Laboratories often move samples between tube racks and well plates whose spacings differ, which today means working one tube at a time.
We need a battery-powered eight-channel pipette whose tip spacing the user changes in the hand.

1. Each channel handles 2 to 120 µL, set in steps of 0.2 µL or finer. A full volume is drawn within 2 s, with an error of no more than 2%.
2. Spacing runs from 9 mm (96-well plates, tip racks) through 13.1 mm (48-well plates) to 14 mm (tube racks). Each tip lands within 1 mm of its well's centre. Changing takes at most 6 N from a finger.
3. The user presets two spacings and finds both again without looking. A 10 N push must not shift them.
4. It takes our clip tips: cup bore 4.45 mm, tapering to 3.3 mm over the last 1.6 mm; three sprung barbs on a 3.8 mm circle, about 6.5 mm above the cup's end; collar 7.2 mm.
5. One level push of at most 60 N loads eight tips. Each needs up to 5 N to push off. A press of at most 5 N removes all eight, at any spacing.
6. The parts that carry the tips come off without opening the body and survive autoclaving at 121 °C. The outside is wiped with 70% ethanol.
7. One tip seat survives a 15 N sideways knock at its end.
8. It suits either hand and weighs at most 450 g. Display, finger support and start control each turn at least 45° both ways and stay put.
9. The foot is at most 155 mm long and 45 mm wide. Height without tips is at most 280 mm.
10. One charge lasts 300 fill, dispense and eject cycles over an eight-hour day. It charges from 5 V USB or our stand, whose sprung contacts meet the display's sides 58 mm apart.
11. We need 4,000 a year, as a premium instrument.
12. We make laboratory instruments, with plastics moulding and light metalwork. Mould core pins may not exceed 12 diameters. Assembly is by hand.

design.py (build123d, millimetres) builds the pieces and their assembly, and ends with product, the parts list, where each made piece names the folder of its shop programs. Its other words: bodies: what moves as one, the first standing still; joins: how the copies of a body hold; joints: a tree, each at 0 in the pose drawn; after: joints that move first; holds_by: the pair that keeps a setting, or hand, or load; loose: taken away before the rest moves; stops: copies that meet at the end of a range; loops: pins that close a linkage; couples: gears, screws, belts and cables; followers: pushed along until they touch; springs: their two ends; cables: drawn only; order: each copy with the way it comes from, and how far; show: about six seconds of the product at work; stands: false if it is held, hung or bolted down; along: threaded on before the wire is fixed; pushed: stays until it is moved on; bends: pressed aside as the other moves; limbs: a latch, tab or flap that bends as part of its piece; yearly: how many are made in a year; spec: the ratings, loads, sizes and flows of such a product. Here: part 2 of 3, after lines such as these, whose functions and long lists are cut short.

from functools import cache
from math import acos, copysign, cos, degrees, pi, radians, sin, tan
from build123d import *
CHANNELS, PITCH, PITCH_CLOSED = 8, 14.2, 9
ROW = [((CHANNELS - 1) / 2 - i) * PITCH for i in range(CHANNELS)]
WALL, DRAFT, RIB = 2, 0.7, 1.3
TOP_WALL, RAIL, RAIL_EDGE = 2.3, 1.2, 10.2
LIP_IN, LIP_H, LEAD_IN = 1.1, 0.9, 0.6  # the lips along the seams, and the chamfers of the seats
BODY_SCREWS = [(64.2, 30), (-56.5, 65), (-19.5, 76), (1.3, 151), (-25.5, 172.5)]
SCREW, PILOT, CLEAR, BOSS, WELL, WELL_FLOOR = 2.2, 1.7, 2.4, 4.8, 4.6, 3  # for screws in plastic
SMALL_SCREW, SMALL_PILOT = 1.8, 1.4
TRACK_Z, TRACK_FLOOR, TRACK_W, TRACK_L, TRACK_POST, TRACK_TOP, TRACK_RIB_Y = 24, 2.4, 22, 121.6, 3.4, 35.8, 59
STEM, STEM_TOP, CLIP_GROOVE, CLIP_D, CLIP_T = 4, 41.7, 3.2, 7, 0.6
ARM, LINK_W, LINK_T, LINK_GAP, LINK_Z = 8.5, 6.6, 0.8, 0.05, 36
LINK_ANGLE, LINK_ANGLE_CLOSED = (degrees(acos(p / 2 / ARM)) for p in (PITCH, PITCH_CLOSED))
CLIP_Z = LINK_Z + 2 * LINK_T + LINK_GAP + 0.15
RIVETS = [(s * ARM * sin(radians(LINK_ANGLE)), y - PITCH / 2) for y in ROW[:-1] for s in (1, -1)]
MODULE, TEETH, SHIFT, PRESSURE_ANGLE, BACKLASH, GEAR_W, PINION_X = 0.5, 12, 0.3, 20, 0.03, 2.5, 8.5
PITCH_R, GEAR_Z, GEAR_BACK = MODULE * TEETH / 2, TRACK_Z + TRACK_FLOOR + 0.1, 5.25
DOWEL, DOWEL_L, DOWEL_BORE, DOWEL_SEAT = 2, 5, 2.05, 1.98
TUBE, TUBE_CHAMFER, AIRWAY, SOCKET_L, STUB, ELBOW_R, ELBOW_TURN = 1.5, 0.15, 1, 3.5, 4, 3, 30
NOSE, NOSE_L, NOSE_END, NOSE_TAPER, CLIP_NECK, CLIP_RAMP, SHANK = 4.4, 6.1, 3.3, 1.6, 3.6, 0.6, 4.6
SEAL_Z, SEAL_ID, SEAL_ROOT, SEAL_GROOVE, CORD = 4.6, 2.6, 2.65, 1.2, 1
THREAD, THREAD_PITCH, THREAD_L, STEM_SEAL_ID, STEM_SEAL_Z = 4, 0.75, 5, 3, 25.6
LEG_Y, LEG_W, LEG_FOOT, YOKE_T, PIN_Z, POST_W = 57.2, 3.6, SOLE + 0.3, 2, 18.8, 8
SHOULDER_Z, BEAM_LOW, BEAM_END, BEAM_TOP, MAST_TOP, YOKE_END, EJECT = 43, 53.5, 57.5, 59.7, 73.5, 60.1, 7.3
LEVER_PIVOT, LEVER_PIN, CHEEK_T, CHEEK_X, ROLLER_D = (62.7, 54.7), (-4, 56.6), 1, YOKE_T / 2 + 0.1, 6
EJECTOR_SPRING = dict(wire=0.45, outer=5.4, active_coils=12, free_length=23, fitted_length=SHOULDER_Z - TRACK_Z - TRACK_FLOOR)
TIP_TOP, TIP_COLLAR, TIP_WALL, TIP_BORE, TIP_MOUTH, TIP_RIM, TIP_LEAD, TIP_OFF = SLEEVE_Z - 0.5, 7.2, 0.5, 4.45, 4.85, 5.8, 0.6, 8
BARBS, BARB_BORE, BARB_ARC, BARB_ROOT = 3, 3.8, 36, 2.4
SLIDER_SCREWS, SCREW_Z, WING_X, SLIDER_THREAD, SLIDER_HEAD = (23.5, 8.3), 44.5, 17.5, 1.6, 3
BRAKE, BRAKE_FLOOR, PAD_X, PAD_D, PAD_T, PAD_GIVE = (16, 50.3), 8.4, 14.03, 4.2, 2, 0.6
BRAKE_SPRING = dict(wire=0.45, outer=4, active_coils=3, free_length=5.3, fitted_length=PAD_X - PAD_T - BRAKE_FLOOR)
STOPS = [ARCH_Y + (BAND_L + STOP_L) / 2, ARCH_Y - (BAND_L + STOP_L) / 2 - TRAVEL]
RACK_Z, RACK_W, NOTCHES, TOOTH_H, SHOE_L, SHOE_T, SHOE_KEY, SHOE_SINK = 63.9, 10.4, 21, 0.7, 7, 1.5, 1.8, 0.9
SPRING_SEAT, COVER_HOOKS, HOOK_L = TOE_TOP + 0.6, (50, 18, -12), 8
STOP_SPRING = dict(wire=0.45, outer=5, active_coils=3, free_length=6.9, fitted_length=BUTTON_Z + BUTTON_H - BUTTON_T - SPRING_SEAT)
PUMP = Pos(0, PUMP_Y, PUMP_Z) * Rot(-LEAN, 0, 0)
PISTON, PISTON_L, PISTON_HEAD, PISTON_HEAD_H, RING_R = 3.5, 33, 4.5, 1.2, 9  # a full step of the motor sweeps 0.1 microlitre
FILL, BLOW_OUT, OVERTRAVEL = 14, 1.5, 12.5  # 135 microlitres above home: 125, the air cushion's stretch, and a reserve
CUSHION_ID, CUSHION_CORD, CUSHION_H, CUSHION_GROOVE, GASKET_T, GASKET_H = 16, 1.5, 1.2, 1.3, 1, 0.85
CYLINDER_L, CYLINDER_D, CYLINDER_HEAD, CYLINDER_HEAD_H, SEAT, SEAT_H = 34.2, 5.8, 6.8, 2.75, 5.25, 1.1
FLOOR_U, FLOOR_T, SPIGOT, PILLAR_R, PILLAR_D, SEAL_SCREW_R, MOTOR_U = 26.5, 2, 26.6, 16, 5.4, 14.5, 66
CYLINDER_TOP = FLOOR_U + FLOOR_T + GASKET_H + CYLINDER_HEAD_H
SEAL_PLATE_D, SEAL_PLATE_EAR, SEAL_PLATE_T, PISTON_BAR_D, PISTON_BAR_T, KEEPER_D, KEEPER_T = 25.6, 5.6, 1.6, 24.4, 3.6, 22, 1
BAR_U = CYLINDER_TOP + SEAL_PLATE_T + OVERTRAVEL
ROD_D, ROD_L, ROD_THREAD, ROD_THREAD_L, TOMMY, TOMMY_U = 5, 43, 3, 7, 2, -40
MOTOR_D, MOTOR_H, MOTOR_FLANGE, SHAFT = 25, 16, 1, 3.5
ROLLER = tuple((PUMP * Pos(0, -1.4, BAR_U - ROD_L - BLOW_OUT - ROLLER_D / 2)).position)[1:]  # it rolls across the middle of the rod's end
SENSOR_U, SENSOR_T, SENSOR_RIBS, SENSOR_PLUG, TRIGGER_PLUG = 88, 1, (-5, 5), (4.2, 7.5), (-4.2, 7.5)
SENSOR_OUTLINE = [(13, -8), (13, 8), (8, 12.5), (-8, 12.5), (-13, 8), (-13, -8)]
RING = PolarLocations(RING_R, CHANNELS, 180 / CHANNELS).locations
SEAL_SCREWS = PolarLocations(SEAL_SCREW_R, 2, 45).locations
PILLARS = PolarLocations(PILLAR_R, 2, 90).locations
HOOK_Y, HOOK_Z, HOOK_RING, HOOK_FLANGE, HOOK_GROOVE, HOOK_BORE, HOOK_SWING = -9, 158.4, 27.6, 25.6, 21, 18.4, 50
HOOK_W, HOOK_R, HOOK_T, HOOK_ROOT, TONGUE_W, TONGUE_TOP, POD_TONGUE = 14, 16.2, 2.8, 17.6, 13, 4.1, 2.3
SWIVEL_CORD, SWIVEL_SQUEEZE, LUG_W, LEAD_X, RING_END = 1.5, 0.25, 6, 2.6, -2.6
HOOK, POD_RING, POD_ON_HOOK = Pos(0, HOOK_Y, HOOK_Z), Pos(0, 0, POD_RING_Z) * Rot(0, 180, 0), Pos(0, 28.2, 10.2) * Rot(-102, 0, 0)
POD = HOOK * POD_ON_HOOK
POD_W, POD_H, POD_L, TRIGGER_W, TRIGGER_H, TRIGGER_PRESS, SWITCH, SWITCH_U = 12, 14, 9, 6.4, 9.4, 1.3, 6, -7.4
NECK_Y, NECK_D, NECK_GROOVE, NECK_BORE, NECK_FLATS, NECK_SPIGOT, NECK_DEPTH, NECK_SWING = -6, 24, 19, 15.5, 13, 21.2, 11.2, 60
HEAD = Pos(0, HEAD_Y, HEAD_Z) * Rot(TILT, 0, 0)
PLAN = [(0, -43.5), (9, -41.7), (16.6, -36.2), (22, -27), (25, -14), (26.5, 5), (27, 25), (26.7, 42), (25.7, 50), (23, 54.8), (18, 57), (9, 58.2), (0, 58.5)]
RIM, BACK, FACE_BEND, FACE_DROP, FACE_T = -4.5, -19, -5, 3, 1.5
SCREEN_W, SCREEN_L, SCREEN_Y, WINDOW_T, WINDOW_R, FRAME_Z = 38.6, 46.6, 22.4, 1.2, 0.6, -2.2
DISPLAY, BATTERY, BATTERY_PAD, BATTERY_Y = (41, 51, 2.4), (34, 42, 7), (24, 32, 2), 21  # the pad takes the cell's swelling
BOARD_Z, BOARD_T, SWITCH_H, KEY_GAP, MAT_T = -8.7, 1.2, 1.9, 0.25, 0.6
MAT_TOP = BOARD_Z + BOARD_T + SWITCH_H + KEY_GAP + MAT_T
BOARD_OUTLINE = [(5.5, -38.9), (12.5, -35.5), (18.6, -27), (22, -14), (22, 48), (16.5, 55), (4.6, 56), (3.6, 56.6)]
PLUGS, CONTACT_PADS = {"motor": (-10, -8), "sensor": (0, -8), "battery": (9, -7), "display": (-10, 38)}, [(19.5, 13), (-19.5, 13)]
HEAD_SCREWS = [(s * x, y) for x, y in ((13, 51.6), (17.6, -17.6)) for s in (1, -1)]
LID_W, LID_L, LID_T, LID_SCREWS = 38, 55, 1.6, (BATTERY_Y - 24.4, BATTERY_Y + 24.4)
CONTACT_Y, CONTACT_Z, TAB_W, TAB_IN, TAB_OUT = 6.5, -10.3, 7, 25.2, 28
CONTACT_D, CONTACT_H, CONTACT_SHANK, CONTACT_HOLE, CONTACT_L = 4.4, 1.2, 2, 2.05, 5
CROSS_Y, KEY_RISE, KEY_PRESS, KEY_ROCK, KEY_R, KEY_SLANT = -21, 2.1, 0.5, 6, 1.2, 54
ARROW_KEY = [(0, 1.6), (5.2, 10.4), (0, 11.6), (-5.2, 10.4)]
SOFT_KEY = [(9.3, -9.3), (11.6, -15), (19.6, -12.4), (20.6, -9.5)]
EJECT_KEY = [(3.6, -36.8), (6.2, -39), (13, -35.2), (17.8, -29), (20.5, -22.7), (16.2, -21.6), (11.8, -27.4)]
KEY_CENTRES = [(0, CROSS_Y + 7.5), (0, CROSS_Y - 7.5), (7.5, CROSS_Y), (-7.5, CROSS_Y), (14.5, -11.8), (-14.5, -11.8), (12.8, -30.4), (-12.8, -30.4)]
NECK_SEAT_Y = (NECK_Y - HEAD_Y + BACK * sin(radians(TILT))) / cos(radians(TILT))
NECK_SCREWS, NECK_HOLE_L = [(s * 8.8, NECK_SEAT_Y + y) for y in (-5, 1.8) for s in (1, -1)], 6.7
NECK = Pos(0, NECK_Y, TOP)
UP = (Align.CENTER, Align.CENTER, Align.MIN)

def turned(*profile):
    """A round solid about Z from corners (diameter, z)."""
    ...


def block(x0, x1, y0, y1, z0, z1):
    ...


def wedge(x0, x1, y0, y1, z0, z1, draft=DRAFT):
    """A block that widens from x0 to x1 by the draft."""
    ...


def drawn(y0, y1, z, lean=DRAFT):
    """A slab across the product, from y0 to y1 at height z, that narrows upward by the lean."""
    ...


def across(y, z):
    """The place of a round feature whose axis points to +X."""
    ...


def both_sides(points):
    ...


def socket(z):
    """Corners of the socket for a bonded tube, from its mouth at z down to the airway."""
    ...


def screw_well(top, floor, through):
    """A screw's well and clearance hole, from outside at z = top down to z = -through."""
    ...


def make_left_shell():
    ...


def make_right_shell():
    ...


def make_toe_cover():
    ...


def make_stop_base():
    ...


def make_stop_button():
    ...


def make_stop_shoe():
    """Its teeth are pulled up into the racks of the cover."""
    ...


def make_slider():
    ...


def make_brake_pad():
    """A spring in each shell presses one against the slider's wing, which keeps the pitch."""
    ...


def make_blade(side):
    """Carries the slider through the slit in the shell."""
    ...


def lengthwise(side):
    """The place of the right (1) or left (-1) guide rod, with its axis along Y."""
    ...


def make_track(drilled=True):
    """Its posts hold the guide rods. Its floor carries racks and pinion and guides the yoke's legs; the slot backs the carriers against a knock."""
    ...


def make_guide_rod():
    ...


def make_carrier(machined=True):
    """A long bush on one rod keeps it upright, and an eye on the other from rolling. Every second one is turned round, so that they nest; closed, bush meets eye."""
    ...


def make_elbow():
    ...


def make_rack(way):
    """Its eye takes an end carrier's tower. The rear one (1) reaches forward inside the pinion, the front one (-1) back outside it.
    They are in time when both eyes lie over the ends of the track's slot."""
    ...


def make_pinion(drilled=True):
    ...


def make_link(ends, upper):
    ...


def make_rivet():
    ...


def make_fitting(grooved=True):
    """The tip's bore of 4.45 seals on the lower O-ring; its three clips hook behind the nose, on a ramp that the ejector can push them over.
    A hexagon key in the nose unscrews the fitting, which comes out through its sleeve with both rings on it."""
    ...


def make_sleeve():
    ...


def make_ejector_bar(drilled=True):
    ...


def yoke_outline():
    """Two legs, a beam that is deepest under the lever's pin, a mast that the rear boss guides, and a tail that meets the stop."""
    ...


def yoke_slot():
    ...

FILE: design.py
def make_yoke():
    with BuildPart() as yoke:
        with BuildSketch():
            Polygon(*yoke_outline(), align=None)
            Polygon(*yoke_slot(), align=None, mode=Mode.SUBTRACT)
            with Locations((LEG_Y, PIN_Z), (-LEG_Y, PIN_Z)):
                Circle(SMALL_SCREW / 2 + 0.05, mode=Mode.SUBTRACT)
        extrude(amount=YOKE_T, dir=(0, 0, 1))
    return yoke.part


def cheek_outline():
    """From the pivot in the toe, under the stops and the front cylinders, up to the roller; the lower edge clears the elbows when it is down."""
    (py, pz), (ry, rz), y = LEVER_PIVOT, ROLLER, LEVER_PIN[0]
    end = [(1.2, -2.1), (2.1, -1.2), (2.1, 1.2), (1.2, 2.1), (-1.2, 2.1), (-2.1, 1.2), (-2.1, -2)]
    return [*((py + u, pz + v) for u, v in end[:4]), (y, BEAM_TOP), (-30, BEAM_TOP), (-36.5, 62), *((ry + u, rz + v) for u, v in end[2:]), (-37, 57.1), (y, BEAM_LOW)]


def make_lever_cheek():
    """Two of them, on three pins, make the lever that takes the rod's push to the middle of the yoke, at two thirds of the travel."""
    with BuildPart() as cheek:
        with BuildSketch():
            Polygon(*cheek_outline(), align=None)
            with Locations(LEVER_PIVOT, LEVER_PIN, ROLLER):
                Circle(DOWEL_SEAT / 2, mode=Mode.SUBTRACT)
        extrude(amount=CHEEK_T, dir=(0, 0, 1))
    return cheek.part


def make_roller():
    with BuildPart() as roller:
        Cylinder(ROLLER_D / 2, YOKE_T)
        Hole(DOWEL_BORE / 2)
    return roller.part


def make_spring(wire, outer, fitted_length, **_):
    with BuildPart() as spring:
        add(turned((outer - 2 * wire, 0), (outer, 0), (outer, fitted_length), (outer - 2 * wire, fitted_length)))
    return spring.part


# ---------------------------------------------------------------- pump

def make_cylinder(bored=True):
    """Its mouth is at z = 0, with the bored seat of the piston's O-ring, which fills its depth and so can't shuttle."""
    floor, mouth = SOCKET_L + 0.9 - CYLINDER_L, SEAT if bored else SEAT - 0.3
    with BuildPart() as cylinder:
        add(turned((mouth, 0), (CYLINDER_HEAD, 0), (CYLINDER_HEAD, -CYLINDER_HEAD_H), (CYLINDER_D, -CYLINDER_HEAD_H), (CYLINDER_D - 0.3, -CYLINDER_L),
                   *((d, -z) for d, z in socket(CYLINDER_L)), (AIRWAY, floor), (PISTON + 0.2, floor), (PISTON + 0.72, -SEAT_H), (mouth, -SEAT_H)))
    return cylinder.part


def make_nipple():
    with BuildPart() as nipple:
        add(turned((AIRWAY, SOCKET_L), (TUBE, SOCKET_L), (TUBE, TUBE_CHAMFER - STUB), (TUBE - 2 * TUBE_CHAMFER, -STUB), (AIRWAY, -STUB)))
    return nipple.part


def piston_profile(d=PISTON):
    neck = PISTON_L - PISTON_HEAD_H
    return [(0, 0), (d - 0.5, 0), (d, 0.7), (d, neck), (PISTON_HEAD, neck), (PISTON_HEAD, PISTON_L - 0.2), (PISTON_HEAD - 0.4, PISTON_L), (0, PISTON_L)]


def make_piston():
    with BuildPart() as piston:
        add(turned(*piston_profile()))
    return piston.part


def make_chassis():
    height, deck = MOTOR_U - FLOOR_U, CYLINDER_TOP - FLOOR_U
    with BuildPart() as chassis:
        with BuildSketch():
            Circle(SPIGOT / 2 + 0.7)
            SlotCenterToCenter(2 * PILLAR_R, PILLAR_D + 0.6, rotation=90)
            SlotCenterToCenter(2 * SEAL_SCREW_R, BOSS + 0.2, rotation=45)
        extrude(amount=FLOOR_T)
        add(turned((SPIGOT - 2.2, 0), (SPIGOT - 2.2, -1.8), (SPIGOT, -1.8), (SPIGOT, 0)))
        with Locations(*PILLARS):
            Cone(PILLAR_D / 2, PILLAR_D / 2 - 0.36, height, align=UP)
            Cone(1.64, 1.35, height - 8.5, align=UP, mode=Mode.SUBTRACT)
            with Locations((0, 0, height - 7)):
                Cylinder(PILOT / 2, 7, align=UP, mode=Mode.SUBTRACT)
        with Locations(*SEAL_SCREWS):
            Cone(BOSS / 2 - 0.1, BOSS / 2 - 0.2, deck, align=UP)
            Cylinder(PILOT / 2, deck, align=UP, mode=Mode.SUBTRACT)
        with Locations(*RING):
            Cylinder(CYLINDER_D / 2 + 0.05, FLOOR_T, align=UP, mode=Mode.SUBTRACT)
        Cylinder(ROD_D / 2 + 0.1, FLOOR_T, align=UP, mode=Mode.SUBTRACT)
    return chassis.part


def make_cylinder_gasket():
    """Lies under the cylinders' heads, and presses each of them up against the seal plate."""
    with BuildPart() as gasket:
        Cylinder(PISTON_BAR_D / 2, GASKET_T, align=UP)
        Hole(ROD_D / 2 + 0.5)
        with Locations(*RING):
            Hole(CYLINDER_D / 2)
    return gasket.part


def make_seal_plate():
    with BuildPart() as plate:
        with BuildSketch():
            Circle(SEAL_PLATE_D / 2)
            SlotCenterToCenter(2 * SEAL_SCREW_R, SEAL_PLATE_EAR, rotation=45)
        extrude(amount=SEAL_PLATE_T)
        Hole(ROD_D / 2 + 0.3)
        with Locations(*RING):
            Hole(PISTON / 2 + 0.25)
        with Locations(*SEAL_SCREWS):
            Hole(CLEAR / 2)
    return plate.part


def make_piston_bar():
    """A rubber ring presses the pistons' heads down in its counterbores, free to centre themselves; two forks on the pillars keep it from turning."""
    with BuildPart() as bar:
        Cone(PISTON_BAR_D / 2, PISTON_BAR_D / 2 - 0.06, PISTON_BAR_T, align=UP)
        with BuildSketch():
            Rectangle(PILLAR_D + 3.6, 2 * PILLAR_R + 2)
            with Locations(*[at * Pos(2, 0) for at in PILLARS]):
                SlotCenterToCenter(4, PILLAR_D, mode=Mode.SUBTRACT)
        extrude(amount=2.4)
        with Locations(Plane.XY.offset(PISTON_BAR_T)):
            Hole(ROD_THREAD / 2 + 0.05)
            with Locations(*RING):
                CounterBoreHole(PISTON / 2 + 0.12, PISTON_HEAD / 2 + 0.15, PISTON_HEAD_H + CUSHION_H)
        with BuildSketch(Plane.XY.offset(PISTON_BAR_T)):
            Circle(CUSHION_ID / 2 + CUSHION_CORD + 0.3)
            Circle(CUSHION_ID / 2 - 0.2, mode=Mode.SUBTRACT)
        extrude(amount=-CUSHION_GROOVE, mode=Mode.SUBTRACT)
    return bar.part


def make_keeper():
    with BuildPart() as keeper:
        Cylinder(KEEPER_D / 2, KEEPER_T, align=UP)
        Hole(ROD_THREAD / 2 + 0.05)
    return keeper.part


def make_push_rod():
    """The nut that clamps the piston bar to the motor's shaft, and the pusher of the ejector. A pin in the cross hole tightens it."""
    drill, depth = ROD_THREAD - 0.5, ROD_THREAD_L + 2
    with BuildPart() as rod:
        add(turned((0, -ROD_L), (ROD_D - 1, -ROD_L), (ROD_D, 0.5 - ROD_L), (ROD_D, 0), (ROD_THREAD, 0), (ROD_THREAD, -ROD_THREAD_L),
                   (drill, -ROD_THREAD_L), (drill, -depth), (0, -depth - 0.3 * drill)))
        add(across(0, TOMMY_U) * Cylinder(TOMMY / 2, 2 * ROD_D, mode=Mode.PRIVATE), mode=Mode.SUBTRACT)
    return rod.part


def make_motor():
    nose = MOTOR_U - BAR_U - PISTON_BAR_T - KEEPER_T - FILL
    with BuildPart() as motor:
        Cylinder(MOTOR_D / 2, MOTOR_H, align=UP)
        add(turned((0, 0), (0, -nose), (10, -nose), (10, 0)))
        with BuildSketch():
            Polygon(*both_sides([(2.2, -PILLAR_R - 2.7), (11, -6), (11, 6), (2.2, PILLAR_R + 2.7)]), align=None)
            with Locations(*PILLARS):
                Circle(CLEAR / 2, mode=Mode.SUBTRACT)
        extrude(amount=MOTOR_FLANGE)
        Hole(SHAFT / 2 + 0.03)
    return motor.part


def make_motor_shaft():
    """Its tail just breaks the sensor's beam at home."""
    shoulder, tail = PISTON_BAR_T + KEEPER_T, SENSOR_U + SENSOR_T + 0.7 - BAR_U
    with BuildPart() as shaft:
        add(turned((0, -5.5), (ROD_THREAD, -5.5), (ROD_THREAD, shoulder), (SHAFT, shoulder), (SHAFT, tail), (0, tail)))
    return shaft.part


def make_sensor_board():
    with BuildPart() as board:
        with BuildSketch():
            Polygon(*SENSOR_OUTLINE, align=None)
            Circle(SHAFT / 2 + 0.75, mode=Mode.SUBTRACT)
            with Locations(*[(s * SENSOR_OUTLINE[0][0], y) for y in SENSOR_RIBS for s in (1, -1)]):
                RectangleRounded(2, 1.6, 0.5, mode=Mode.SUBTRACT)
        extrude(amount=SENSOR_T)
    return board.part


# ---------------------------------------------------------------- hook, trigger, neck

def pod_hollow(grow=0):
    """The room for the trigger and its switch, and the trigger's window, right of the seam."""
    room = wedge(-1, POD_W / 2 - 1.6 + grow, -5.7 - grow, 5.7 + grow, SWITCH_U - 0.1 - grow, -1.3 + grow, -DRAFT)
    return room.fuse(wedge(-1, TRIGGER_W / 2 + 0.15, -TRIGGER_H / 2 - 0.2, TRIGGER_H / 2 + 0.2, -2, 1, -DRAFT))


def pod_half():
    with BuildPart() as half:
        with BuildSketch(Plane.YZ):
            Polygon((POD_H / 2, 0), (-POD_H / 2, 0), (-POD_H / 2 - 1.3, -POD_L), (POD_H / 2, -POD_L), align=None)
            fillet(vertices().group_by(Axis.Y)[-1], 1.2)
        extrude(amount=POD_W / 2, dir=(1, 0, 0), taper=1.5)
        chamfer(faces().sort_by(Axis.X)[-1].edges(), 0.7)
        add(pod_hollow(), mode=Mode.SUBTRACT)
        # the switch's nest
        add(wedge(0, POD_W / 2 - 1, -4.3, 4.3, SWITCH_U - 0.5, SWITCH_U + 3) - block(-1, SWITCH / 2 + 0.1, -SWITCH / 2 - 0.1, SWITCH / 2 + 0.1, SWITCH_U, 0))
    return half.part


def lead_notch():
    return wedge(-1, LEAD_X + 1.1, SWITCH / 2, POD_H, -POD_L - 1, SWITCH_U + 1.3, -DRAFT)


def make_pod_cover():
    with BuildPart() as cover:
        add(pod_half())
        add(lead_notch(), mode=Mode.SUBTRACT)
    return cover.part


def lead_groove(bottom=0):
    """Takes the switch's leads through the handle's wall, under the pod's tongue."""
    return block(LEAD_X - 1.1, LEAD_X + 1.1, 0, HOOK_ROOT + 2.5, bottom, TONGUE_TOP + 1.3)


def swivel_ring(thick, reach):
    """A ring inside the handle, grooved for its friction ring, with a tongue that reaches out through the slot."""
    low = TONGUE_TOP - thick
    with BuildPart(mode=Mode.PRIVATE) as ring:
        with BuildSketch(Plane.XZ.offset(-HOOK_GROOVE / 2)):
            Polygon(*both_sides([(0, low - 0.06), (TONGUE_W / 2, low), (TONGUE_W / 2, TONGUE_TOP - 0.2), (0, TONGUE_TOP - 0.14)]), align=None)
        extrude(amount=reach - HOOK_GROOVE / 2, dir=(0, 1, 0))
        add(turned((HOOK_BORE + 0.1, RING_END), (HOOK_FLANGE, RING_END), (HOOK_FLANGE, -1.15), (HOOK_GROOVE, -0.98), (HOOK_GROOVE, 0.98), (HOOK_RING, 1.18),
                   (HOOK_RING, TONGUE_TOP), (HOOK_BORE + 0.1, TONGUE_TOP), (HOOK_BORE, 0)))
    return ring.part


def make_finger_hook():
    centre = Vector(0, HOOK_ROOT + 0.5, TONGUE_TOP - HOOK_R)
    with BuildPart() as hook:
        with BuildSketch(Plane.XZ.offset(-centre.Y)):
            with Locations((0, TONGUE_TOP)):
                Polygon((0, -HOOK_T), (HOOK_W / 2, 0.2 - HOOK_T), (HOOK_W / 2, -0.2), (0, 0), (-HOOK_W / 2, -0.2), (-HOOK_W / 2, 0.2 - HOOK_T), align=None)
            fillet(vertices().group_by(Axis.X)[0] + vertices().group_by(Axis.X)[-1], 0.9)
        revolve(axis=Axis(centre, (-1, 0, 0)), revolution_arc=110)
        with BuildSketch(Plane.XZ):  # the rounded tip
            with Locations((0, centre.Z - 3.8)):
                RectangleRounded(HOOK_W + 0.4, 40, 7, align=(Align.CENTER, Align.MIN))
        extrude(amount=-40, mode=Mode.INTERSECT)
        add(swivel_ring(HOOK_T, centre.Y + 0.5))
    return hook.part


def make_trigger_pod():
    """The left half of the pod, on a ring of its own that lies on the hook's; the cover stands on its tongue."""
    left, right = block(-POD_W / 2 + 1, 0, -POD_H, POD_H / 2 - 0.8, 0.8 - POD_L, 0), wedge(0, POD_W, -POD_H, POD_H / 2 + 0.05, -POD_L - 0.05, 0)
    with BuildPart() as pod:
        add(POD_RING * swivel_ring(POD_TONGUE, HOOK_ROOT + 1.5))
        add([POD_ON_HOOK * room for room in (left, right)], mode=Mode.SUBTRACT)
        add(POD_ON_HOOK * pod_half().mirror(Plane.YZ))
        add(lead_groove(), mode=Mode.SUBTRACT)
    return pod.part


def make_trigger():
    with BuildPart() as trigger:
        with BuildSketch(Plane.XY.offset(-2.4)):
            Rectangle(TRIGGER_W + 1.6, TRIGGER_H + 1.4)
        extrude(amount=1)
        with BuildSketch(Plane.XY.offset(-1.4)):
            RectangleRounded(TRIGGER_W, TRIGGER_H, 1.2)
        extrude(amount=2.8, taper=1)
        fillet(faces().sort_by(Axis.Z)[-1].edges(), 0.7)
        with BuildSketch(Plane.XY.offset(-2.4)):  # cored beside the rib that presses the switch
            with GridLocations(0, 4.2, 1, 2):
                RectangleRounded(TRIGGER_W - 2.4, 2.6, 0.5)
        extrude(amount=2.5, taper=1, mode=Mode.SUBTRACT)
    return trigger.part


def make_switch():
    with BuildPart() as switch:
        Box(SWITCH, SWITCH, 3.5, align=UP)
        with Locations((0, 0, 3.5 - TRIGGER_PRESS - 0.5)):
            Cylinder(1.8, 2, align=UP, mode=Mode.SUBTRACT)
    return switch.part


def make_switch_plunger():
    with BuildPart() as plunger:
        with Locations((0, 0, 3)):
            Cylinder(1.75, 2, align=UP)
    return plunger.part


def neck_seat():
    """The head's frame, seen from the neck."""
    return NECK.inverse() * HEAD


def make_neck(drilled=True):
    low = -TOP_WALL - 0.1
    with BuildPart() as neck:
        add(turned((0, -NECK_DEPTH), (NECK_SPIGOT, -NECK_DEPTH), (NECK_SPIGOT, low - 2.15), (NECK_D, low - 2), (NECK_D, low - 0.07), (NECK_GROOVE, low + 0.1),
                   (NECK_GROOVE, -0.03), (NECK_D, 0.14), (NECK_D, 20), (0, 20)))
        # the bore has two flats, which leave a wall round the screws
        bore = turned((0, -NECK_DEPTH), (NECK_BORE + 0.5, -NECK_DEPTH), (NECK_BORE - 0.1, 20), (0, 20))
        add(bore & Rot(0, 0, 90) * drawn(-NECK_FLATS / 2, NECK_FLATS / 2, 8), mode=Mode.SUBTRACT)
        add(block(-LUG_W / 2, LUG_W / 2, -NECK_D / 2 - 2.4, 1 - NECK_D / 2, low - 2, low - 0.1))  # stop lug
        split(bisect_by=Plane(neck_seat() * Pos(0, 0, BACK)), keep=Keep.BOTTOM)
        if drilled:
            add([neck_seat() * Pos(x, y, BACK) * turned((0, 0), (PILOT, 0), (PILOT, -NECK_HOLE_L), (0, -NECK_HOLE_L - 0.5)) for x, y in NECK_SCREWS], mode=Mode.SUBTRACT)
    return neck.part


# ---------------------------------------------------------------- head

def plan(z, inset, nose=0):
    """The head's outline at depth z; the nose draws in further than the rest."""
    (_, low), (_, high), half = PLAN[0], PLAN[-1], max(x for x, _ in PLAN)
    start, end = low + inset + nose, high - inset
    points = [(x * (1 - inset / half), start + (y - low) * (end - start) / (high - low), z) for x, y in [*PLAN, *((-x, y) for x, y in PLAN[-2:0:-1])]]
    return Wire([Edge.make_spline(points, periodic=True)])


def tub(inset=0):
    rows = [(RIM + (1 if inset else 0), 0, 0), (-9, 0.2, 0.7), (-13, 0.5, 1.8), (-16, 1.1, 2.8), (-18, 2.2, 3.3), (BACK, 3.8, 3.2)]
    squash = lambda z: z + inset * max(RIM - z, 0) / (RIM - BACK)
    return Solid.make_loft([plan(squash(z), i + inset * (1 - i / 12), nose) for z, i, nose in rows])


def under_face(rise):
    """All that lies below the face, lifted by rise: flat at the screen, falling toward the nose."""
    low = PLAN[0][1] - 2
    arc = Edge.make_tangent_arc((-30, FACE_BEND, rise), (0, -1, 0), (-30, low, rise - FACE_DROP))
    rest = Wire.make_polygon([(-30, low, rise - FACE_DROP), (-30, low, -12), (-30, 62, -12), (-30, 62, rise), (-30, FACE_BEND, rise)], close=False)
    return Solid.extrude(Face(Wire([arc, *rest.edges()])), (60, 0, 0))


def key_prism(points, side, z0, z1, grow=0):
    """A key's outline, grown, from z0 to z1; it narrows that way by the draft."""
    def rim(z, by):
        face = Face(Wire.make_polygon([(side * x, y, z) for x, y in points[::side]]).offset_2d(by - 0.01, Kind.INTERSECTION))
        return face.fillet_2d(max(KEY_R + by, 0.3), face.vertices()).outer_wire()

    return Solid.make_loft([rim(z0, grow), rim(z1, grow - abs(z1 - z0) * tan(radians(DRAFT)))], ruled=True)


def grey_keys(*sizes):
    arrow = key_prism(ARROW_KEY, 1, *sizes)
    return [*(Pos(0, CROSS_Y) * Rot(0, 0, turn) * arrow for turn in (0, 90, 180, 270)), *(key_prism(SOFT_KEY, side, *sizes) for side in (1, -1))]


def eject_keys(*sizes):
    return [key_prism(EJECT_KEY, side, *sizes) for side in (1, -1)]


def upright(face, z0, z1):
    return Solid.extrude(Pos(0, 0, z0) * face, (0, 0, z1 - z0))


def tab(grow=0):
    """The bezel's tab on the right side, which carries a charging contact; grown, the notch that takes it."""
    r, inner, top = TAB_W / 2 + grow, TAB_IN - 20 * grow, RIM + 10 * grow
    side = [(inner, CONTACT_Y + s * (r + 0.1), top) for s in (1, -1)]
    arc = Edge.make_three_point_arc((inner, CONTACT_Y - r, CONTACT_Z), (inner, CONTACT_Y, CONTACT_Z - r), (inner, CONTACT_Y + r, CONTACT_Z))
    rest = Wire.make_polygon([arc @ 1, *side, arc @ 0], close=False)
    prism = Solid.extrude(Face(Wire([arc, *rest.edges()])), (TAB_OUT + 0.5 - inner, 0, 0))
    return prism if grow else prism & Rot(0, 0, -90) * drawn(TAB_IN + 0.1, TAB_OUT, CONTACT_Z, -DRAFT)


def head_wells():
    return [Pos(x, y, BOARD_Z) * Rot(180, 0, 0) * screw_well(12, 1.5, 0) for x, y in HEAD_SCREWS]


def lid_seat():
    """The rebate of the battery's cover and the holes for two inserts."""
    rebate = upright(Pos(0, BATTERY_Y) * rounded(LID_W + 0.3, LID_L + 0.3, 3.15), BACK - 1, BACK + LID_T)
    holes = [Pos(0, y, BACK) * Solid.make_cylinder(1.5, LID_T + 4) for y in LID_SCREWS]
    return rebate.fuse(*holes)


def rounded(width, length, radius):
    face = Face.make_rect(width, length)
    return face.fillet_2d(radius, face.vertices())


def head_openings():
    """Notches in the rim: for the bezel's tabs, and for the USB socket at the top end."""
    return [tab(0.1), tab(0.1).mirror(Plane.YZ), block(-4.4, 4.4, 54, 60, BOARD_Z - 0.2, RIM + 1)]


def head_lip(grow=0):
    """The bezel's lip, which reaches down inside the shell's rim; grown, the rebate that takes it."""
    return upright(Face(plan(0, 0.95 - grow), [plan(0, 1.85 + 4 * grow)]), RIM - LIP_H - grow, RIM + 0.3)


def make_head_shell():
    bay_top = BACK + LID_T + 3
    with BuildPart() as ribs:
        add([Pos(x, y) * turned((0, BACK), (7.2, BACK), (6.8, BOARD_Z), (0, BOARD_Z)) for x, y in HEAD_SCREWS])
        add([Pos(0, y) * turned((0, BACK), (6.2, BACK), (6, BACK + LID_T + 5.2), (0, BACK + LID_T + 5.2)) for y in LID_SCREWS])
        add(upright(Pos(0, BATTERY_Y) * rounded(LID_W + 3, LID_L + 3, 4.5), BACK, BACK + LID_T + 1.5))
        add(upright(Pos(0, BATTERY_Y) * rounded(BATTERY[0] + 3.4, BATTERY[1] + 3.4, 2), BACK, bay_top + 1))
        add(tub(0.9), mode=Mode.INTERSECT)
    with BuildPart() as shell:
        add(tub())
        add(tub(1.9), mode=Mode.SUBTRACT)
        add(ribs.part)
        with BuildSketch(Plane.XY.offset(BACK)):
            with Locations((0, BATTERY_Y)):
                Rectangle(BATTERY[0] + 0.4, BATTERY[1] + 0.4)
            with Locations(Pos(PLUGS["battery"]) * Pos(0, 1)):  # lays the battery's socket open
                Rectangle(9, 8, align=(Align.CENTER, Align.MIN))
        extrude(amount=9, taper=-DRAFT, mode=Mode.SUBTRACT)
        add([lid_seat(), *head_wells(), *head_openings()], mode=Mode.SUBTRACT)
        add(head_lip(0.1), mode=Mode.SUBTRACT)
        with BuildSketch(Plane.XY.offset(BACK)):  # for the neck's screws and the wires
            with Locations(*NECK_SCREWS):
                Circle(CLEAR / 2)
            with Locations((0, NECK_SEAT_Y)):
                Circle(6)
        extrude(amount=2.5, mode=Mode.SUBTRACT)
    return shell.part


def window_seat():
    return upright(Pos(0, SCREEN_Y) * rounded(SCREEN_W + 0.2, SCREEN_L + 0.2, 0.7), -WINDOW_T, 1)


def make_bezel(drilled=True):
    with BuildPart() as bezel:
        add(Solid.make_loft([plan(RIM, 0), plan(1, 0.35)]) & under_face(0))
        fillet([e for e in edges() if e.bounding_box().min.Z > RIM + 0.5], 1.2)
        add(Solid.make_loft([plan(RIM - 1, 1.86), plan(1, 2.1)]) & under_face(-FACE_T), mode=Mode.SUBTRACT)
        add([tab(), tab().mirror(Plane.YZ)])
        add(head_lip() - head_openings()[-1])
        # behind the face: the display's frame, collars that guide the keys, and bosses
        with BuildPart(mode=Mode.PRIVATE) as behind:
            add(upright(Pos(0, SCREEN_Y) * rounded(DISPLAY[0] + 0.4, SCREEN_L + 3, 1), FRAME_Z, 0))
            add([*grey_keys(0, MAT_TOP, 1.45), *eject_keys(0, MAT_TOP + 0.8, 1.35)])
            add([Pos(x, y) * turned((0, BOARD_Z + BOARD_T), (BOSS - 0.5, BOARD_Z + BOARD_T), (BOSS - 0.3, 0), (0, 0)) for x, y in HEAD_SCREWS])
            add(eject_keys(MAT_TOP - 1, MAT_TOP + 0.8, 0.9), mode=Mode.SUBTRACT)
            add(under_face(-FACE_T / 2), mode=Mode.INTERSECT)
        add(behind.part)
        add([*grey_keys(MAT_TOP - 1, 1, 0.2), *eject_keys(MAT_TOP - 1, 1, 0.2)], mode=Mode.SUBTRACT)
        add([window_seat(), upright(Pos(0, SCREEN_Y) * rounded(SCREEN_W - 2, SCREEN_L - 2, 0.5), -4, 0)], mode=Mode.SUBTRACT)
        add([Pos(x, y, BOARD_Z) * Solid.make_cone(PILOT / 2 + 0.05, PILOT / 2 - 0.04, 7) for x, y in HEAD_SCREWS], mode=Mode.SUBTRACT)
        if drilled:
            add(across(CONTACT_Y, CONTACT_Z) * Cylinder(CONTACT_HOLE / 2, 2 * TAB_OUT + 1, mode=Mode.PRIVATE), mode=Mode.SUBTRACT)
    return bezel.part


def make_window():
    with BuildPart() as window:
        with BuildSketch():
            RectangleRounded(SCREEN_W, SCREEN_L, WINDOW_R)
        extrude(amount=WINDOW_T)
    return window.part


def mat_face(inset=0):
    outline = both_sides([(5.5, -38.9), (12.5, -35.5), (18.6, -27), (19.8, -21.3), (15, -20.3), (15, -15.4), (21.6, -14.4), (21.6, -5.6)])
    face = Face(Wire.make_polygon(outline))
    return Face(face.outer_wire().offset_2d(-inset, Kind.INTERSECTION)) if inset else face


def make_keymat():
    """Six keys on a thin web, whose rim stands on the board; the web also lifts the two eject keys, under which the rim is left out."""
    with BuildPart() as mat:
        add(grey_keys(MAT_TOP, 3))
        add(under_face(KEY_RISE), mode=Mode.INTERSECT)
        fillet([e for f in faces() if f.normal_at().Z > 0.9 for e in f.edges()], 0.6)
        add(upright(mat_face(), BOARD_Z + BOARD_T, MAT_TOP))
        add([upright(mat_face(1), BOARD_Z, MAT_TOP - MAT_T), *eject_keys(BOARD_Z, MAT_TOP - MAT_T, 1.8)], mode=Mode.SUBTRACT)
    return mat.part


def make_eject_key(side):
    with BuildPart() as key:
        add(key_prism(EJECT_KEY, side, MAT_TOP, 3) & under_face(KEY_RISE))
        fillet(faces().sort_by(Axis.Z)[-1].edges(), 0.7)
        add(key_prism(EJECT_KEY, side, MAT_TOP, MAT_TOP + 0.8, 0.7))
        # cored on both sides of the rib that presses the switch
        x, y = KEY_CENTRES[-2]
        rib = Pos(side * x, y, MAT_TOP - 1) * Rot(0, 0, side * KEY_SLANT) * Rot(0, -90, 0) * wedge(0, 9, -8, 8, -0.6, 0.6)
        add((key_prism(EJECT_KEY, side, MAT_TOP, 3, -1.15) & under_face(KEY_RISE - 1.2)) - rib, mode=Mode.SUBTRACT)
    return key.part


def make_main_board():
    with BuildPart() as board:
        with BuildSketch():
            Polygon(*both_sides(BOARD_OUTLINE), align=None)
            with Locations(*HEAD_SCREWS):
                Circle(CLEAR / 2, mode=Mode.SUBTRACT)
        extrude(amount=BOARD_T)
    return board.part


def make_battery_cover():
    with BuildPart() as lid:
        with BuildSketch():
            RectangleRounded(LID_W, LID_L, 3)
        extrude(amount=LID_T)
        with Locations(*[Pos(0, y - BATTERY_Y) * Rot(180, 0, 0) for y in LID_SCREWS]):
            CounterSinkHole(1.1, 2.27, counter_sink_angle=90)
    return lid.part


def contact_profile():
    return [(0, CONTACT_H), (CONTACT_D - 0.8, CONTACT_H), (CONTACT_D, CONTACT_H - 0.4), (CONTACT_D, 0), (CONTACT_SHANK, 0),
            (CONTACT_SHANK, 0.3 - CONTACT_L), (CONTACT_SHANK - 0.6, -CONTACT_L), (0, -CONTACT_L)]


def make_contact():
    with BuildPart() as contact:
        add(turned(*contact_profile()))
    return contact.part


# ---------------------------------------------------------------- bought parts

def make_box(size):
    with BuildPart() as box:
        Box(*size, align=UP)
    return box.part


def make_o_ring(bore, cord):
    with BuildPart() as ring:
        Torus((bore + cord) / 2, cord / 2)
    return ring.part


def make_clip_tip():
    """Its cup seals on the O-ring and seats on the nose's taper; three springy arms outside the cup carry barbs that lie on the ramp behind the nose."""
    cup, arm = TIP_BORE + 2 * TIP_WALL, TIP_COLLAR - 2 * TIP_WALL
    crest = NOSE_L + CLIP_RAMP * (NOSE - BARB_BORE) / (NOSE - CLIP_NECK)
    barb = [(NOSE, TIP_TOP), (BARB_BORE, TIP_TOP - TIP_LEAD), (BARB_BORE, crest), (NOSE, NOSE_L)]
    with BuildPart() as tip:
        with BuildSketch(Plane.XZ):
            Polygon(*[(d / 2, z) for d, z in (*barb, (arm, NOSE_L), (arm, BARB_ROOT), (TIP_COLLAR, BARB_ROOT), (TIP_COLLAR, TIP_TOP))], align=None)
        clip = revolve(revolution_arc=BARB_ARC, mode=Mode.PRIVATE)
        with PolarLocations(0, BARBS, -BARB_ARC / 2):
            add(clip)
        add(turned((NOSE_END, 0), (NOSE_END + 2 * TIP_WALL, 0), (cup, NOSE_TAPER), (TIP_COLLAR, NOSE_TAPER), (TIP_COLLAR, BARB_ROOT), (cup, BARB_ROOT),
                   (cup, TIP_RIM), (TIP_MOUTH, TIP_RIM), (TIP_BORE, TIP_RIM - TIP_LEAD), (TIP_BORE, NOSE_TAPER)))
    return tip.part


def make_tapping_screw(d, length):
    with BuildPart() as screw:
        add(turned((0, -length), (0.4, -length), (d, 0.8 * d - length), (d, 0), (1.9 * d, 0), (1.9 * d, 0.48 * d), (1.3 * d, 0.83 * d), (0, 0.83 * d)))
    return screw.part

def make_slider_screw(length=3):
    with BuildPart() as screw:
        add(turned((0, -length), (1.4, -length), (SLIDER_THREAD, 0.1 - length), (SLIDER_THREAD, -0.96), (SLIDER_HEAD, -0.26), (SLIDER_HEAD, 0), (0, 0)))
        with BuildSketch(), PolarLocations(0, 2, angular_range=180):
            Rectangle(1.6, 0.4)
        extrude(amount=-0.7, mode=Mode.SUBTRACT)
    return screw.part


def make_cover_screw(length=5):
    with BuildPart() as screw:
        add(turned((0, -length), (1.6, -length), (2, 0.2 - length), (2, -1.24), (4.48, 0), (0, 0)))
        with BuildSketch():
            RegularPolygon(0.65, 6, major_radius=False)
        extrude(amount=-0.9, mode=Mode.SUBTRACT)
    return screw.part


def make_dowel(length):
    with BuildPart() as dowel:
        Cylinder(DOWEL / 2, length, align=UP)
        chamfer(edges().filter_by(GeomType.CIRCLE), 0.2)
    return dowel.part


def make_clip(groove, d, thick):
    with BuildPart() as clip:
        add(turned((groove, 0), (d, 0), (d, thick), (groove, thick)))
        add(block(0, d, -0.42 * groove, 0.42 * groove, 0, thick), mode=Mode.SUBTRACT)
    return clip.part


# Each carrier has a cylinder, on the right and the left by turns; its elbow points forward, and out to that side
CYLINDERS = [RING[k].position for k in (0, 3, 1, 2, 7, 4, 6, 5)]
ELBOWS = [Pos(0, y, STEM_TOP) * Rot(0, 0, 90 - copysign(ELBOW_TURN, c.X)) for y, c in zip(ROW, CYLINDERS)]
PADS = [Pos(0, *BRAKE) * Rot(0, s * 90, 0) for s in (1, -1)]

if __name__ == "__main__":
    carrier, clip, fitting, sleeve, rivet = make_carrier(), make_clip(CLIP_GROOVE, CLIP_D, CLIP_T), make_fitting(), make_sleeve(), make_rivet()
    lower_link, upper_link, lower_end, upper_end = (make_link(ends, upper) for ends in (2, 1) for upper in (False, True))
    tip_seal, stem_seal, piston_seal = make_o_ring(SEAL_ROOT, CORD), make_o_ring(STEM_SEAL_ID, CORD), make_o_ring(PISTON, CORD)
    cylinder, piston, elbow, nipple, contact = make_cylinder(), make_piston(), make_elbow(), make_nipple(), make_contact()
    stop_base, stop_button, stop_shoe = make_stop_base(), make_stop_button(), make_stop_shoe()
    stop_spring, ejector_spring, brake_spring = (make_spring(**sizes) for sizes in (STOP_SPRING, EJECTOR_SPRING, BRAKE_SPRING))
    brake_pad, guide_rod, cheek, dowel = make_brake_pad(), make_guide_rod(), make_lever_cheek(), make_dowel(DOWEL_L)
    stop_screw, friction_ring = make_tapping_screw(SMALL_SCREW, 6.5), make_o_ring(HOOK_GROOVE, SWIVEL_CORD)
    short_screw, long_screw, small_screw = make_tapping_screw(SCREW, 6.5), make_tapping_screw(SCREW, 8), make_tapping_screw(SMALL_SCREW, 8)
    slider_screw, lid_screw, insert = make_slider_screw(), make_cover_screw(), turned((2, 0), (3, 0), (3, -3), (2, -3))
    clip_tip, flip, upper_z = make_clip_tip(), Rot(180, 0, 0), LINK_Z + LINK_T + LINK_GAP
    assembly = Compound(children=[
        Location() * make_left_shell(),  # Left shell-1
        Location() * make_right_shell(),  # Right shell-1
        *[across(*at) * Pos(0, 0, WELL_FLOOR) * long_screw for at in BODY_SCREWS],  # Body screw
        Location() * make_toe_cover(),  # Toe cover-1
        *[Pos(0, y) * stop_base for y in STOPS],  # Stop base
        *[Pos(0, y, SPRING_SEAT) * stop_spring for y in STOPS],  # Stop spring
        *[Pos(0, y) * stop_button for y in STOPS],  # Stop button
        *[Pos(0, y) * stop_shoe for y in STOPS],  # Stop shoe
        *[Pos(0, y, RACK_Z - TOOTH_H - SHOE_T + SHOE_SINK) * flip * stop_screw for y in STOPS],  # Stop screw
        Location() * make_slider(),  # Slider-1
        Location() * make_blade(1),  # Right blade-1
        Location() * make_blade(-1),  # Left blade-1
        *[Pos(s * WING_X, y, SCREW_Z) * Rot(0, s * 90, 0) * slider_screw for s in (1, -1) for y in SLIDER_SCREWS],  # Slider screw
        *[place * Pos(0, 0, BRAKE_FLOOR) * brake_spring for place in PADS],  # Brake spring
        *[place * Pos(0, 0, PAD_X) * brake_pad for place in PADS],  # Brake pad
        Location() * make_track(),  # Track-1
        *[lengthwise(s) * guide_rod for s in (1, -1)],  # Guide rod
        *[Pos(0, y) * Rot(0, 0, 180 * i) * carrier for i, y in enumerate(ROW)],  # Carrier
        *[place * elbow for place in ELBOWS],  # Elbow
        Pos(0, ROW[0], GEAR_Z) * make_rack(-1),  # Front rack-1
        Pos(0, ROW[-1], GEAR_Z) * make_rack(1),  # Rear rack-1
        Pos(PINION_X, 0, GEAR_Z) * make_pinion(),  # Pinion-1
        Pos(PINION_X, 0, TRACK_Z) * dowel,  # Pinion pin-1
        *[Pos(0, y, LINK_Z) * Rot(0, 0, -LINK_ANGLE) * lower_link for y in ROW[1:-1]],  # Lower link
        *[Pos(0, y, upper_z) * Rot(0, 0, LINK_ANGLE) * upper_link for y in ROW[1:-1]],  # Upper link
        *[Pos(0, y, LINK_Z) * Rot(0, 0, turn - LINK_ANGLE) * lower_end for y, turn in ((ROW[0], 180), (ROW[-1], 0))],  # Lower end link
        *[Pos(0, y, upper_z) * Rot(0, 0, turn + LINK_ANGLE) * upper_end for y, turn in ((ROW[0], 180), (ROW[-1], 0))],  # Upper end link
        *[Pos(x, y, LINK_Z) * rivet for x, y in RIVETS],  # Rivet
        *[Pos(0, y, CLIP_Z) * clip for y in ROW],  # Clip
        *[Pos(0, y) * fitting for y in ROW],  # Tip fitting
        *[Pos(0, y, SEAL_Z) * tip_seal for y in ROW],  # Tip seal
        *[Pos(0, y, STEM_SEAL_Z) * stem_seal for y in ROW],  # Stem seal
        *[Pos(0, y) * sleeve for y in ROW],  # Ejector sleeve
        *[Pos(0, y) * clip_tip for y in ROW],  # Clip tip
        Location() * make_ejector_bar(),  # Ejector bar-1
        Plane.YZ.offset(-YOKE_T / 2).location * make_yoke(),  # Yoke-1
        *[across(s * LEG_Y, PIN_Z) * Pos(0, 0, POST_W / 2 - 0.03) * small_screw for s in (1, -1)],  # Yoke screw
        *[Pos(0, s * LEG_Y, TRACK_Z + TRACK_FLOOR) * ejector_spring for s in (1, -1)],  # Ejector spring
        *[Plane.YZ.offset(x).location * cheek for x in (-CHEEK_X - CHEEK_T, CHEEK_X)],  # Lever cheek
        *[across(*at) * Pos(0, 0, -DOWEL_L / 2) * dowel for at in (LEVER_PIN, ROLLER)],  # Lever pin
        across(*LEVER_PIVOT) * Pos(0, 0, -6) * make_dowel(12),  # Lever pivot-1
        across(*ROLLER) * make_roller(),  # Roller-1
        PUMP * Pos(0, 0, FLOOR_U) * make_chassis(),  # Chassis-1
        PUMP * Pos(0, 0, FLOOR_U + FLOOR_T) * make_cylinder_gasket(),  # Cylinder gasket-1
        *[PUMP * at * Pos(0, 0, CYLINDER_TOP) * cylinder for at in RING],  # Cylinder
        *[PUMP * at * Pos(0, 0, CYLINDER_TOP - CYLINDER_L) * nipple for at in RING],  # Nipple
        *[PUMP * at * Pos(0, 0, CYLINDER_TOP - SEAT_H / 2) * piston_seal for at in RING],  # Piston seal
        PUMP * Pos(0, 0, CYLINDER_TOP) * make_seal_plate(),  # Seal plate-1
        *[PUMP * at * Pos(0, 0, CYLINDER_TOP + SEAL_PLATE_T) * short_screw for at in SEAL_SCREWS],  # Plate screw
        PUMP * Pos(0, 0, BAR_U) * make_piston_bar(),  # Piston bar-1
        *[PUMP * at * Pos(0, 0, BAR_U + PISTON_BAR_T - CUSHION_H - PISTON_L) * piston for at in RING],  # Piston
        PUMP * Pos(0, 0, BAR_U + PISTON_BAR_T - CUSHION_H / 2) * make_o_ring(CUSHION_ID, CUSHION_CORD),  # Piston cushion-1
        PUMP * Pos(0, 0, BAR_U + PISTON_BAR_T) * make_keeper(),  # Keeper-1
        PUMP * Pos(0, 0, BAR_U) * make_push_rod(),  # Push rod-1
        PUMP * Pos(0, 0, MOTOR_U) * make_motor(),  # Motor-1
        PUMP * Pos(0, 0, BAR_U) * make_motor_shaft(),  # Motor shaft-1
        *[PUMP * at * Pos(0, 0, MOTOR_U + MOTOR_FLANGE) * short_screw for at in PILLARS],  # Motor screw
        PUMP * Pos(0, 0, SENSOR_U) * make_sensor_board(),  # Sensor board-1
        HOOK * make_finger_hook(),  # Finger hook-1
        HOOK * friction_ring,  # Hook friction ring-1
        HOOK * make_trigger_pod(),  # Trigger pod-1
        POD * make_pod_cover(),  # Pod cover-1
        HOOK * POD_RING * friction_ring,  # Pod friction ring-1
        POD * make_trigger(),  # Trigger-1
        POD * Pos(0, 0, SWITCH_U) * make_switch(),  # Trigger switch-1
        POD * Pos(0, 0, SWITCH_U) * make_switch_plunger(),  # Switch plunger-1
        NECK * make_neck(),  # Neck-1
        NECK * Pos(0, 0, -TOP_WALL / 2) * make_o_ring(NECK_GROOVE, SWIVEL_CORD),  # Neck friction ring-1
        HEAD * make_head_shell(),  # Head shell-1
        *[HEAD * Pos(x, y, BACK + 1.9) * long_screw for x, y in NECK_SCREWS],  # Neck screw
        HEAD * make_bezel(),  # Bezel-1
        HEAD * Pos(0, SCREEN_Y, -WINDOW_T) * make_window(),  # Window-1
        HEAD * Pos(0, SCREEN_Y - 0.5, FRAME_Z - DISPLAY[2]) * make_box(DISPLAY),  # Display-1
        HEAD * make_keymat(),  # Keymat-1
        HEAD * make_eject_key(1),  # Right eject key-1
        HEAD * make_eject_key(-1),  # Left eject key-1
        *[HEAD * Pos(s * TAB_OUT, CONTACT_Y, CONTACT_Z) * Rot(0, s * 90, 0) * contact for s in (1, -1)],  # Charging contact
        HEAD * Pos(0, 0, BOARD_Z) * make_main_board(),  # Main board-1
        *[HEAD * Pos(x, y, BOARD_Z - 1.5) * flip * long_screw for x, y in HEAD_SCREWS],  # Head screw
        HEAD * Pos(0, BATTERY_Y, BACK + LID_T) * make_box(BATTERY),  # Battery-1
        HEAD * Pos(0, BATTERY_Y, BOARD_Z - BATTERY_PAD[2]) * make_box(BATTERY_PAD),  # Battery pad-1
        HEAD * Pos(0, BATTERY_Y, BACK) * make_battery_cover(),  # Battery cover-1
        *[HEAD * Pos(0, y, BACK + LID_T) * flip * insert for y in LID_SCREWS],  # Insert
        *[HEAD * Pos(0, y, BACK) * flip * lid_screw for y in LID_SCREWS],  # Cover screw
    ])

WHITE, BLACK, ORANGE = "white plastic", "black plastic", "#f07a1e plastic"
MADE = {
    "Left shell": ("PC-ABS", WHITE), "Right shell": ("PC-ABS", WHITE), "Toe cover": ("PC-ABS", WHITE), "Slider": ("PC-ABS", WHITE),
    "Stop base": ("acetal (POM)", "#808080 plastic"), "Stop button": ("acetal (POM)", ORANGE), "Stop shoe": ("acetal (POM)", BLACK),
    "Stop spring": ("stainless steel 304", "stainless steel"), "Ejector spring": ("stainless steel 304", "stainless steel"),
    "Right blade": ("stainless steel 304", "stainless steel"), "Left blade": ("stainless steel 304", "stainless steel"),
    "Brake pad": ("acetal (POM)", WHITE), "Brake spring": ("stainless steel 304", "stainless steel"),
    "Track": ("PBT-GF30", BLACK), "Guide rod": ("stainless steel 420", "stainless steel"), "Carrier": ("PPS-GF40", "#8a7350 plastic"),
    "Front rack": ("acetal (POM)", WHITE), "Rear rack": ("acetal (POM)", WHITE), "Pinion": ("PA6-GF30", BLACK),
    "Elbow": ("stainless steel 304", "stainless steel"), "Nipple": ("stainless steel 304", "stainless steel"),
    "Lower link": ("stainless steel 304", "stainless steel"), "Upper link": ("stainless steel 304", "stainless steel"),
    "Lower end link": ("stainless steel 304", "stainless steel"), "Upper end link": ("stainless steel 304", "stainless steel"),
    "Rivet": ("stainless steel 304", "stainless steel"), "Tip fitting": ("PEEK", "#2c2c2c plastic"), "Ejector sleeve": ("PP medical", "#2c2c2c plastic"),
    "Ejector bar": ("PA6-GF30", BLACK), "Yoke": ("stainless steel 304", "stainless steel"),
    "Lever cheek": ("stainless steel 304", "stainless steel"), "Roller": ("phosphor bronze", "bronze"),
    "Chassis": ("PA6-GF30", BLACK), "Cylinder": ("PPS-GF40", "#8a7350 plastic"), "Piston bar": ("PA6-GF30", BLACK),
    "Cylinder gasket": ("silicone", "white rubber"), "Seal plate": ("stainless steel 304", "stainless steel"),
    "Piston": ("stainless steel 316", "stainless steel"), "Keeper": ("stainless steel 304", "stainless steel"), "Push rod": ("stainless steel 303", "stainless steel"),
    "Sensor board": ("FR4", "green plastic"), "Main board": ("FR4", "green plastic"),
    "Finger hook": ("PC-ABS", WHITE), "Trigger pod": ("PC-ABS", WHITE), "Pod cover": ("PC-ABS", WHITE), "Trigger": ("acetal (POM)", ORANGE), "Neck": ("PC-ABS", WHITE),
    "Head shell": ("PC-ABS", WHITE), "Bezel": ("PC-ABS", BLACK), "Window": ("PC", "clear"), "Battery cover": ("PC-ABS", WHITE),
    "Keymat": ("silicone", "#707070 rubber"), "Right eject key": ("ABS", ORANGE), "Left eject key": ("ABS", ORANGE),
    "Charging contact": ("brass C260", "gold"), "Battery pad": ("foam", "black foam"),
}
MOTOR = "linear stepper motor 25 mm, bipolar, non-captive, 7.5 degree, 3.3 V 2.5 W, 50 N, 0.5 lead"
TRIGGER_SWITCH = "long-travel tactile switch 6 x 6 x 5, 1.3 mm, 2 N, with leads"
BOUGHT = {
    **{name: {"bought": f"TAPPING {SCREW}x8"} for name in ("Body screw", "Head screw", "Neck screw")},
    **{name: {"bought": f"TAPPING {SCREW}x6.5"} for name in ("Plate screw", "Motor screw")},
    "Stop screw": {"bought": f"TAPPING {SMALL_SCREW}x6.5"}, "Yoke screw": {"bought": f"TAPPING {SMALL_SCREW}x8"},
    **{name: {"bought": f"ISO2338 {DOWEL}x{length}"} for name, length in (("Pinion pin", DOWEL_L), ("Lever pin", DOWEL_L), ("Lever pivot", 12))},
    "Slider screw": {"bought": "countersunk screw ISO 7046 M1.6x3, with locking patch", "finish": "blackened steel", "material": "steel", "grams": 0.05,
                     "threads": [{"male": True, "d": SLIDER_THREAD, "pitch": 0.35, "from": [0, 0, -0.96], "to": [0, 0, -3]}]},
    "Cover screw": {"bought": "ISO10642 M2x5"}, "Insert": {"bought": "INSERT M2x3"},
    "Clip": {"bought": f"DIN6799 {CLIP_GROOVE}"},
    **{name: {"bought": f"ORING {bore}x{cord}", "material": "rubber FKM", "finish": "black rubber"} for name, bore, cord in (
        ("Tip seal", SEAL_ID, CORD), ("Stem seal", STEM_SEAL_ID, CORD), ("Piston seal", PISTON, CORD), ("Piston cushion", CUSHION_ID, CUSHION_CORD),
        ("Pod friction ring", HOOK_GROOVE, SWIVEL_CORD), ("Hook friction ring", HOOK_GROOVE, SWIVEL_CORD), ("Neck friction ring", NECK_GROOVE, SWIVEL_CORD))},
    "Clip tip": {"bought": "disposable clip tip 200 uL, its collar end", "finish": "clear", "material": "PP medical", "grams": 0.08, "prop": True, "flexible": True},
    "Motor": {"bought": MOTOR, "finish": "zinc steel", "material": "steel", "grams": 36},
    "Motor shaft": {"bought": MOTOR, "finish": "stainless steel", "material": "stainless steel", "grams": 4,
                    "threads": [{"male": True, "d": ROD_THREAD, "pitch": 0.5, "from": [0, 0, PISTON_BAR_T], "to": [0, 0, -5.5]}]},
    "Trigger switch": {"bought": TRIGGER_SWITCH, "finish": BLACK, "material": "plastic", "grams": 0.3},
    "Switch plunger": {"bought": TRIGGER_SWITCH, "finish": BLACK, "material": "plastic", "grams": 0.05},
    "Display": {"bought": "TFT display module 2.2 inch, SPI, 3.3 V 0.2 W, with flex tail", "finish": "#505050 plastic", "material": "glass", "grams": 10},
    "Battery": {"bought": "lithium-ion pack 703440, 7 x 34 x 42, 3.7 V 1000 mAh with protection circuit, thermistor and plug", "finish": "blue plastic", "material": "plastic", "grams": 19},
}
X, Y, Z = (1, 0, 0), (0, 1, 0), (0, 0, 1)
LEFT, BEHIND, DOWN = (-1, 0, 0), (0, -1, 0), (0, 0, -1)
EIGHT, ENDS, RACKS = range(1, CHANNELS + 1), {1: 1, CHANNELS: 2}, {1: ["Front rack-1"], CHANNELS: ["Rear rack-1"]}
SWING, LEVER_ARM = LINK_ANGLE_CLOSED - LINK_ANGLE, LEVER_PIVOT[0] - LEVER_PIN[0]


def at(frame, *point):
    return tuple((frame * Pos(*point)).position)


def along(frame, *way):
    return tuple(Vector(at(frame, *way)) - frame.position)


def copies(name, count):
    return [f"{name}-{i + 1}" for i in range(count)]


def link(layer, i):
    return f"{layer} end link-{ENDS[i]}" if i in ENDS else f"{layer} link-{i - 1}"


def put(names, way=None, travel=20, **more):
    return {"put": [names] if isinstance(names, str) else names, **({"from": way, "travel": travel} if way else {}), **more}


def group(name, *steps):
    return {"group": name, "steps": list(steps)}


def wire(*points, d, finish="grey plastic"):
    return {"d": d, "finish": finish, "through": [list(point) for point in points]}
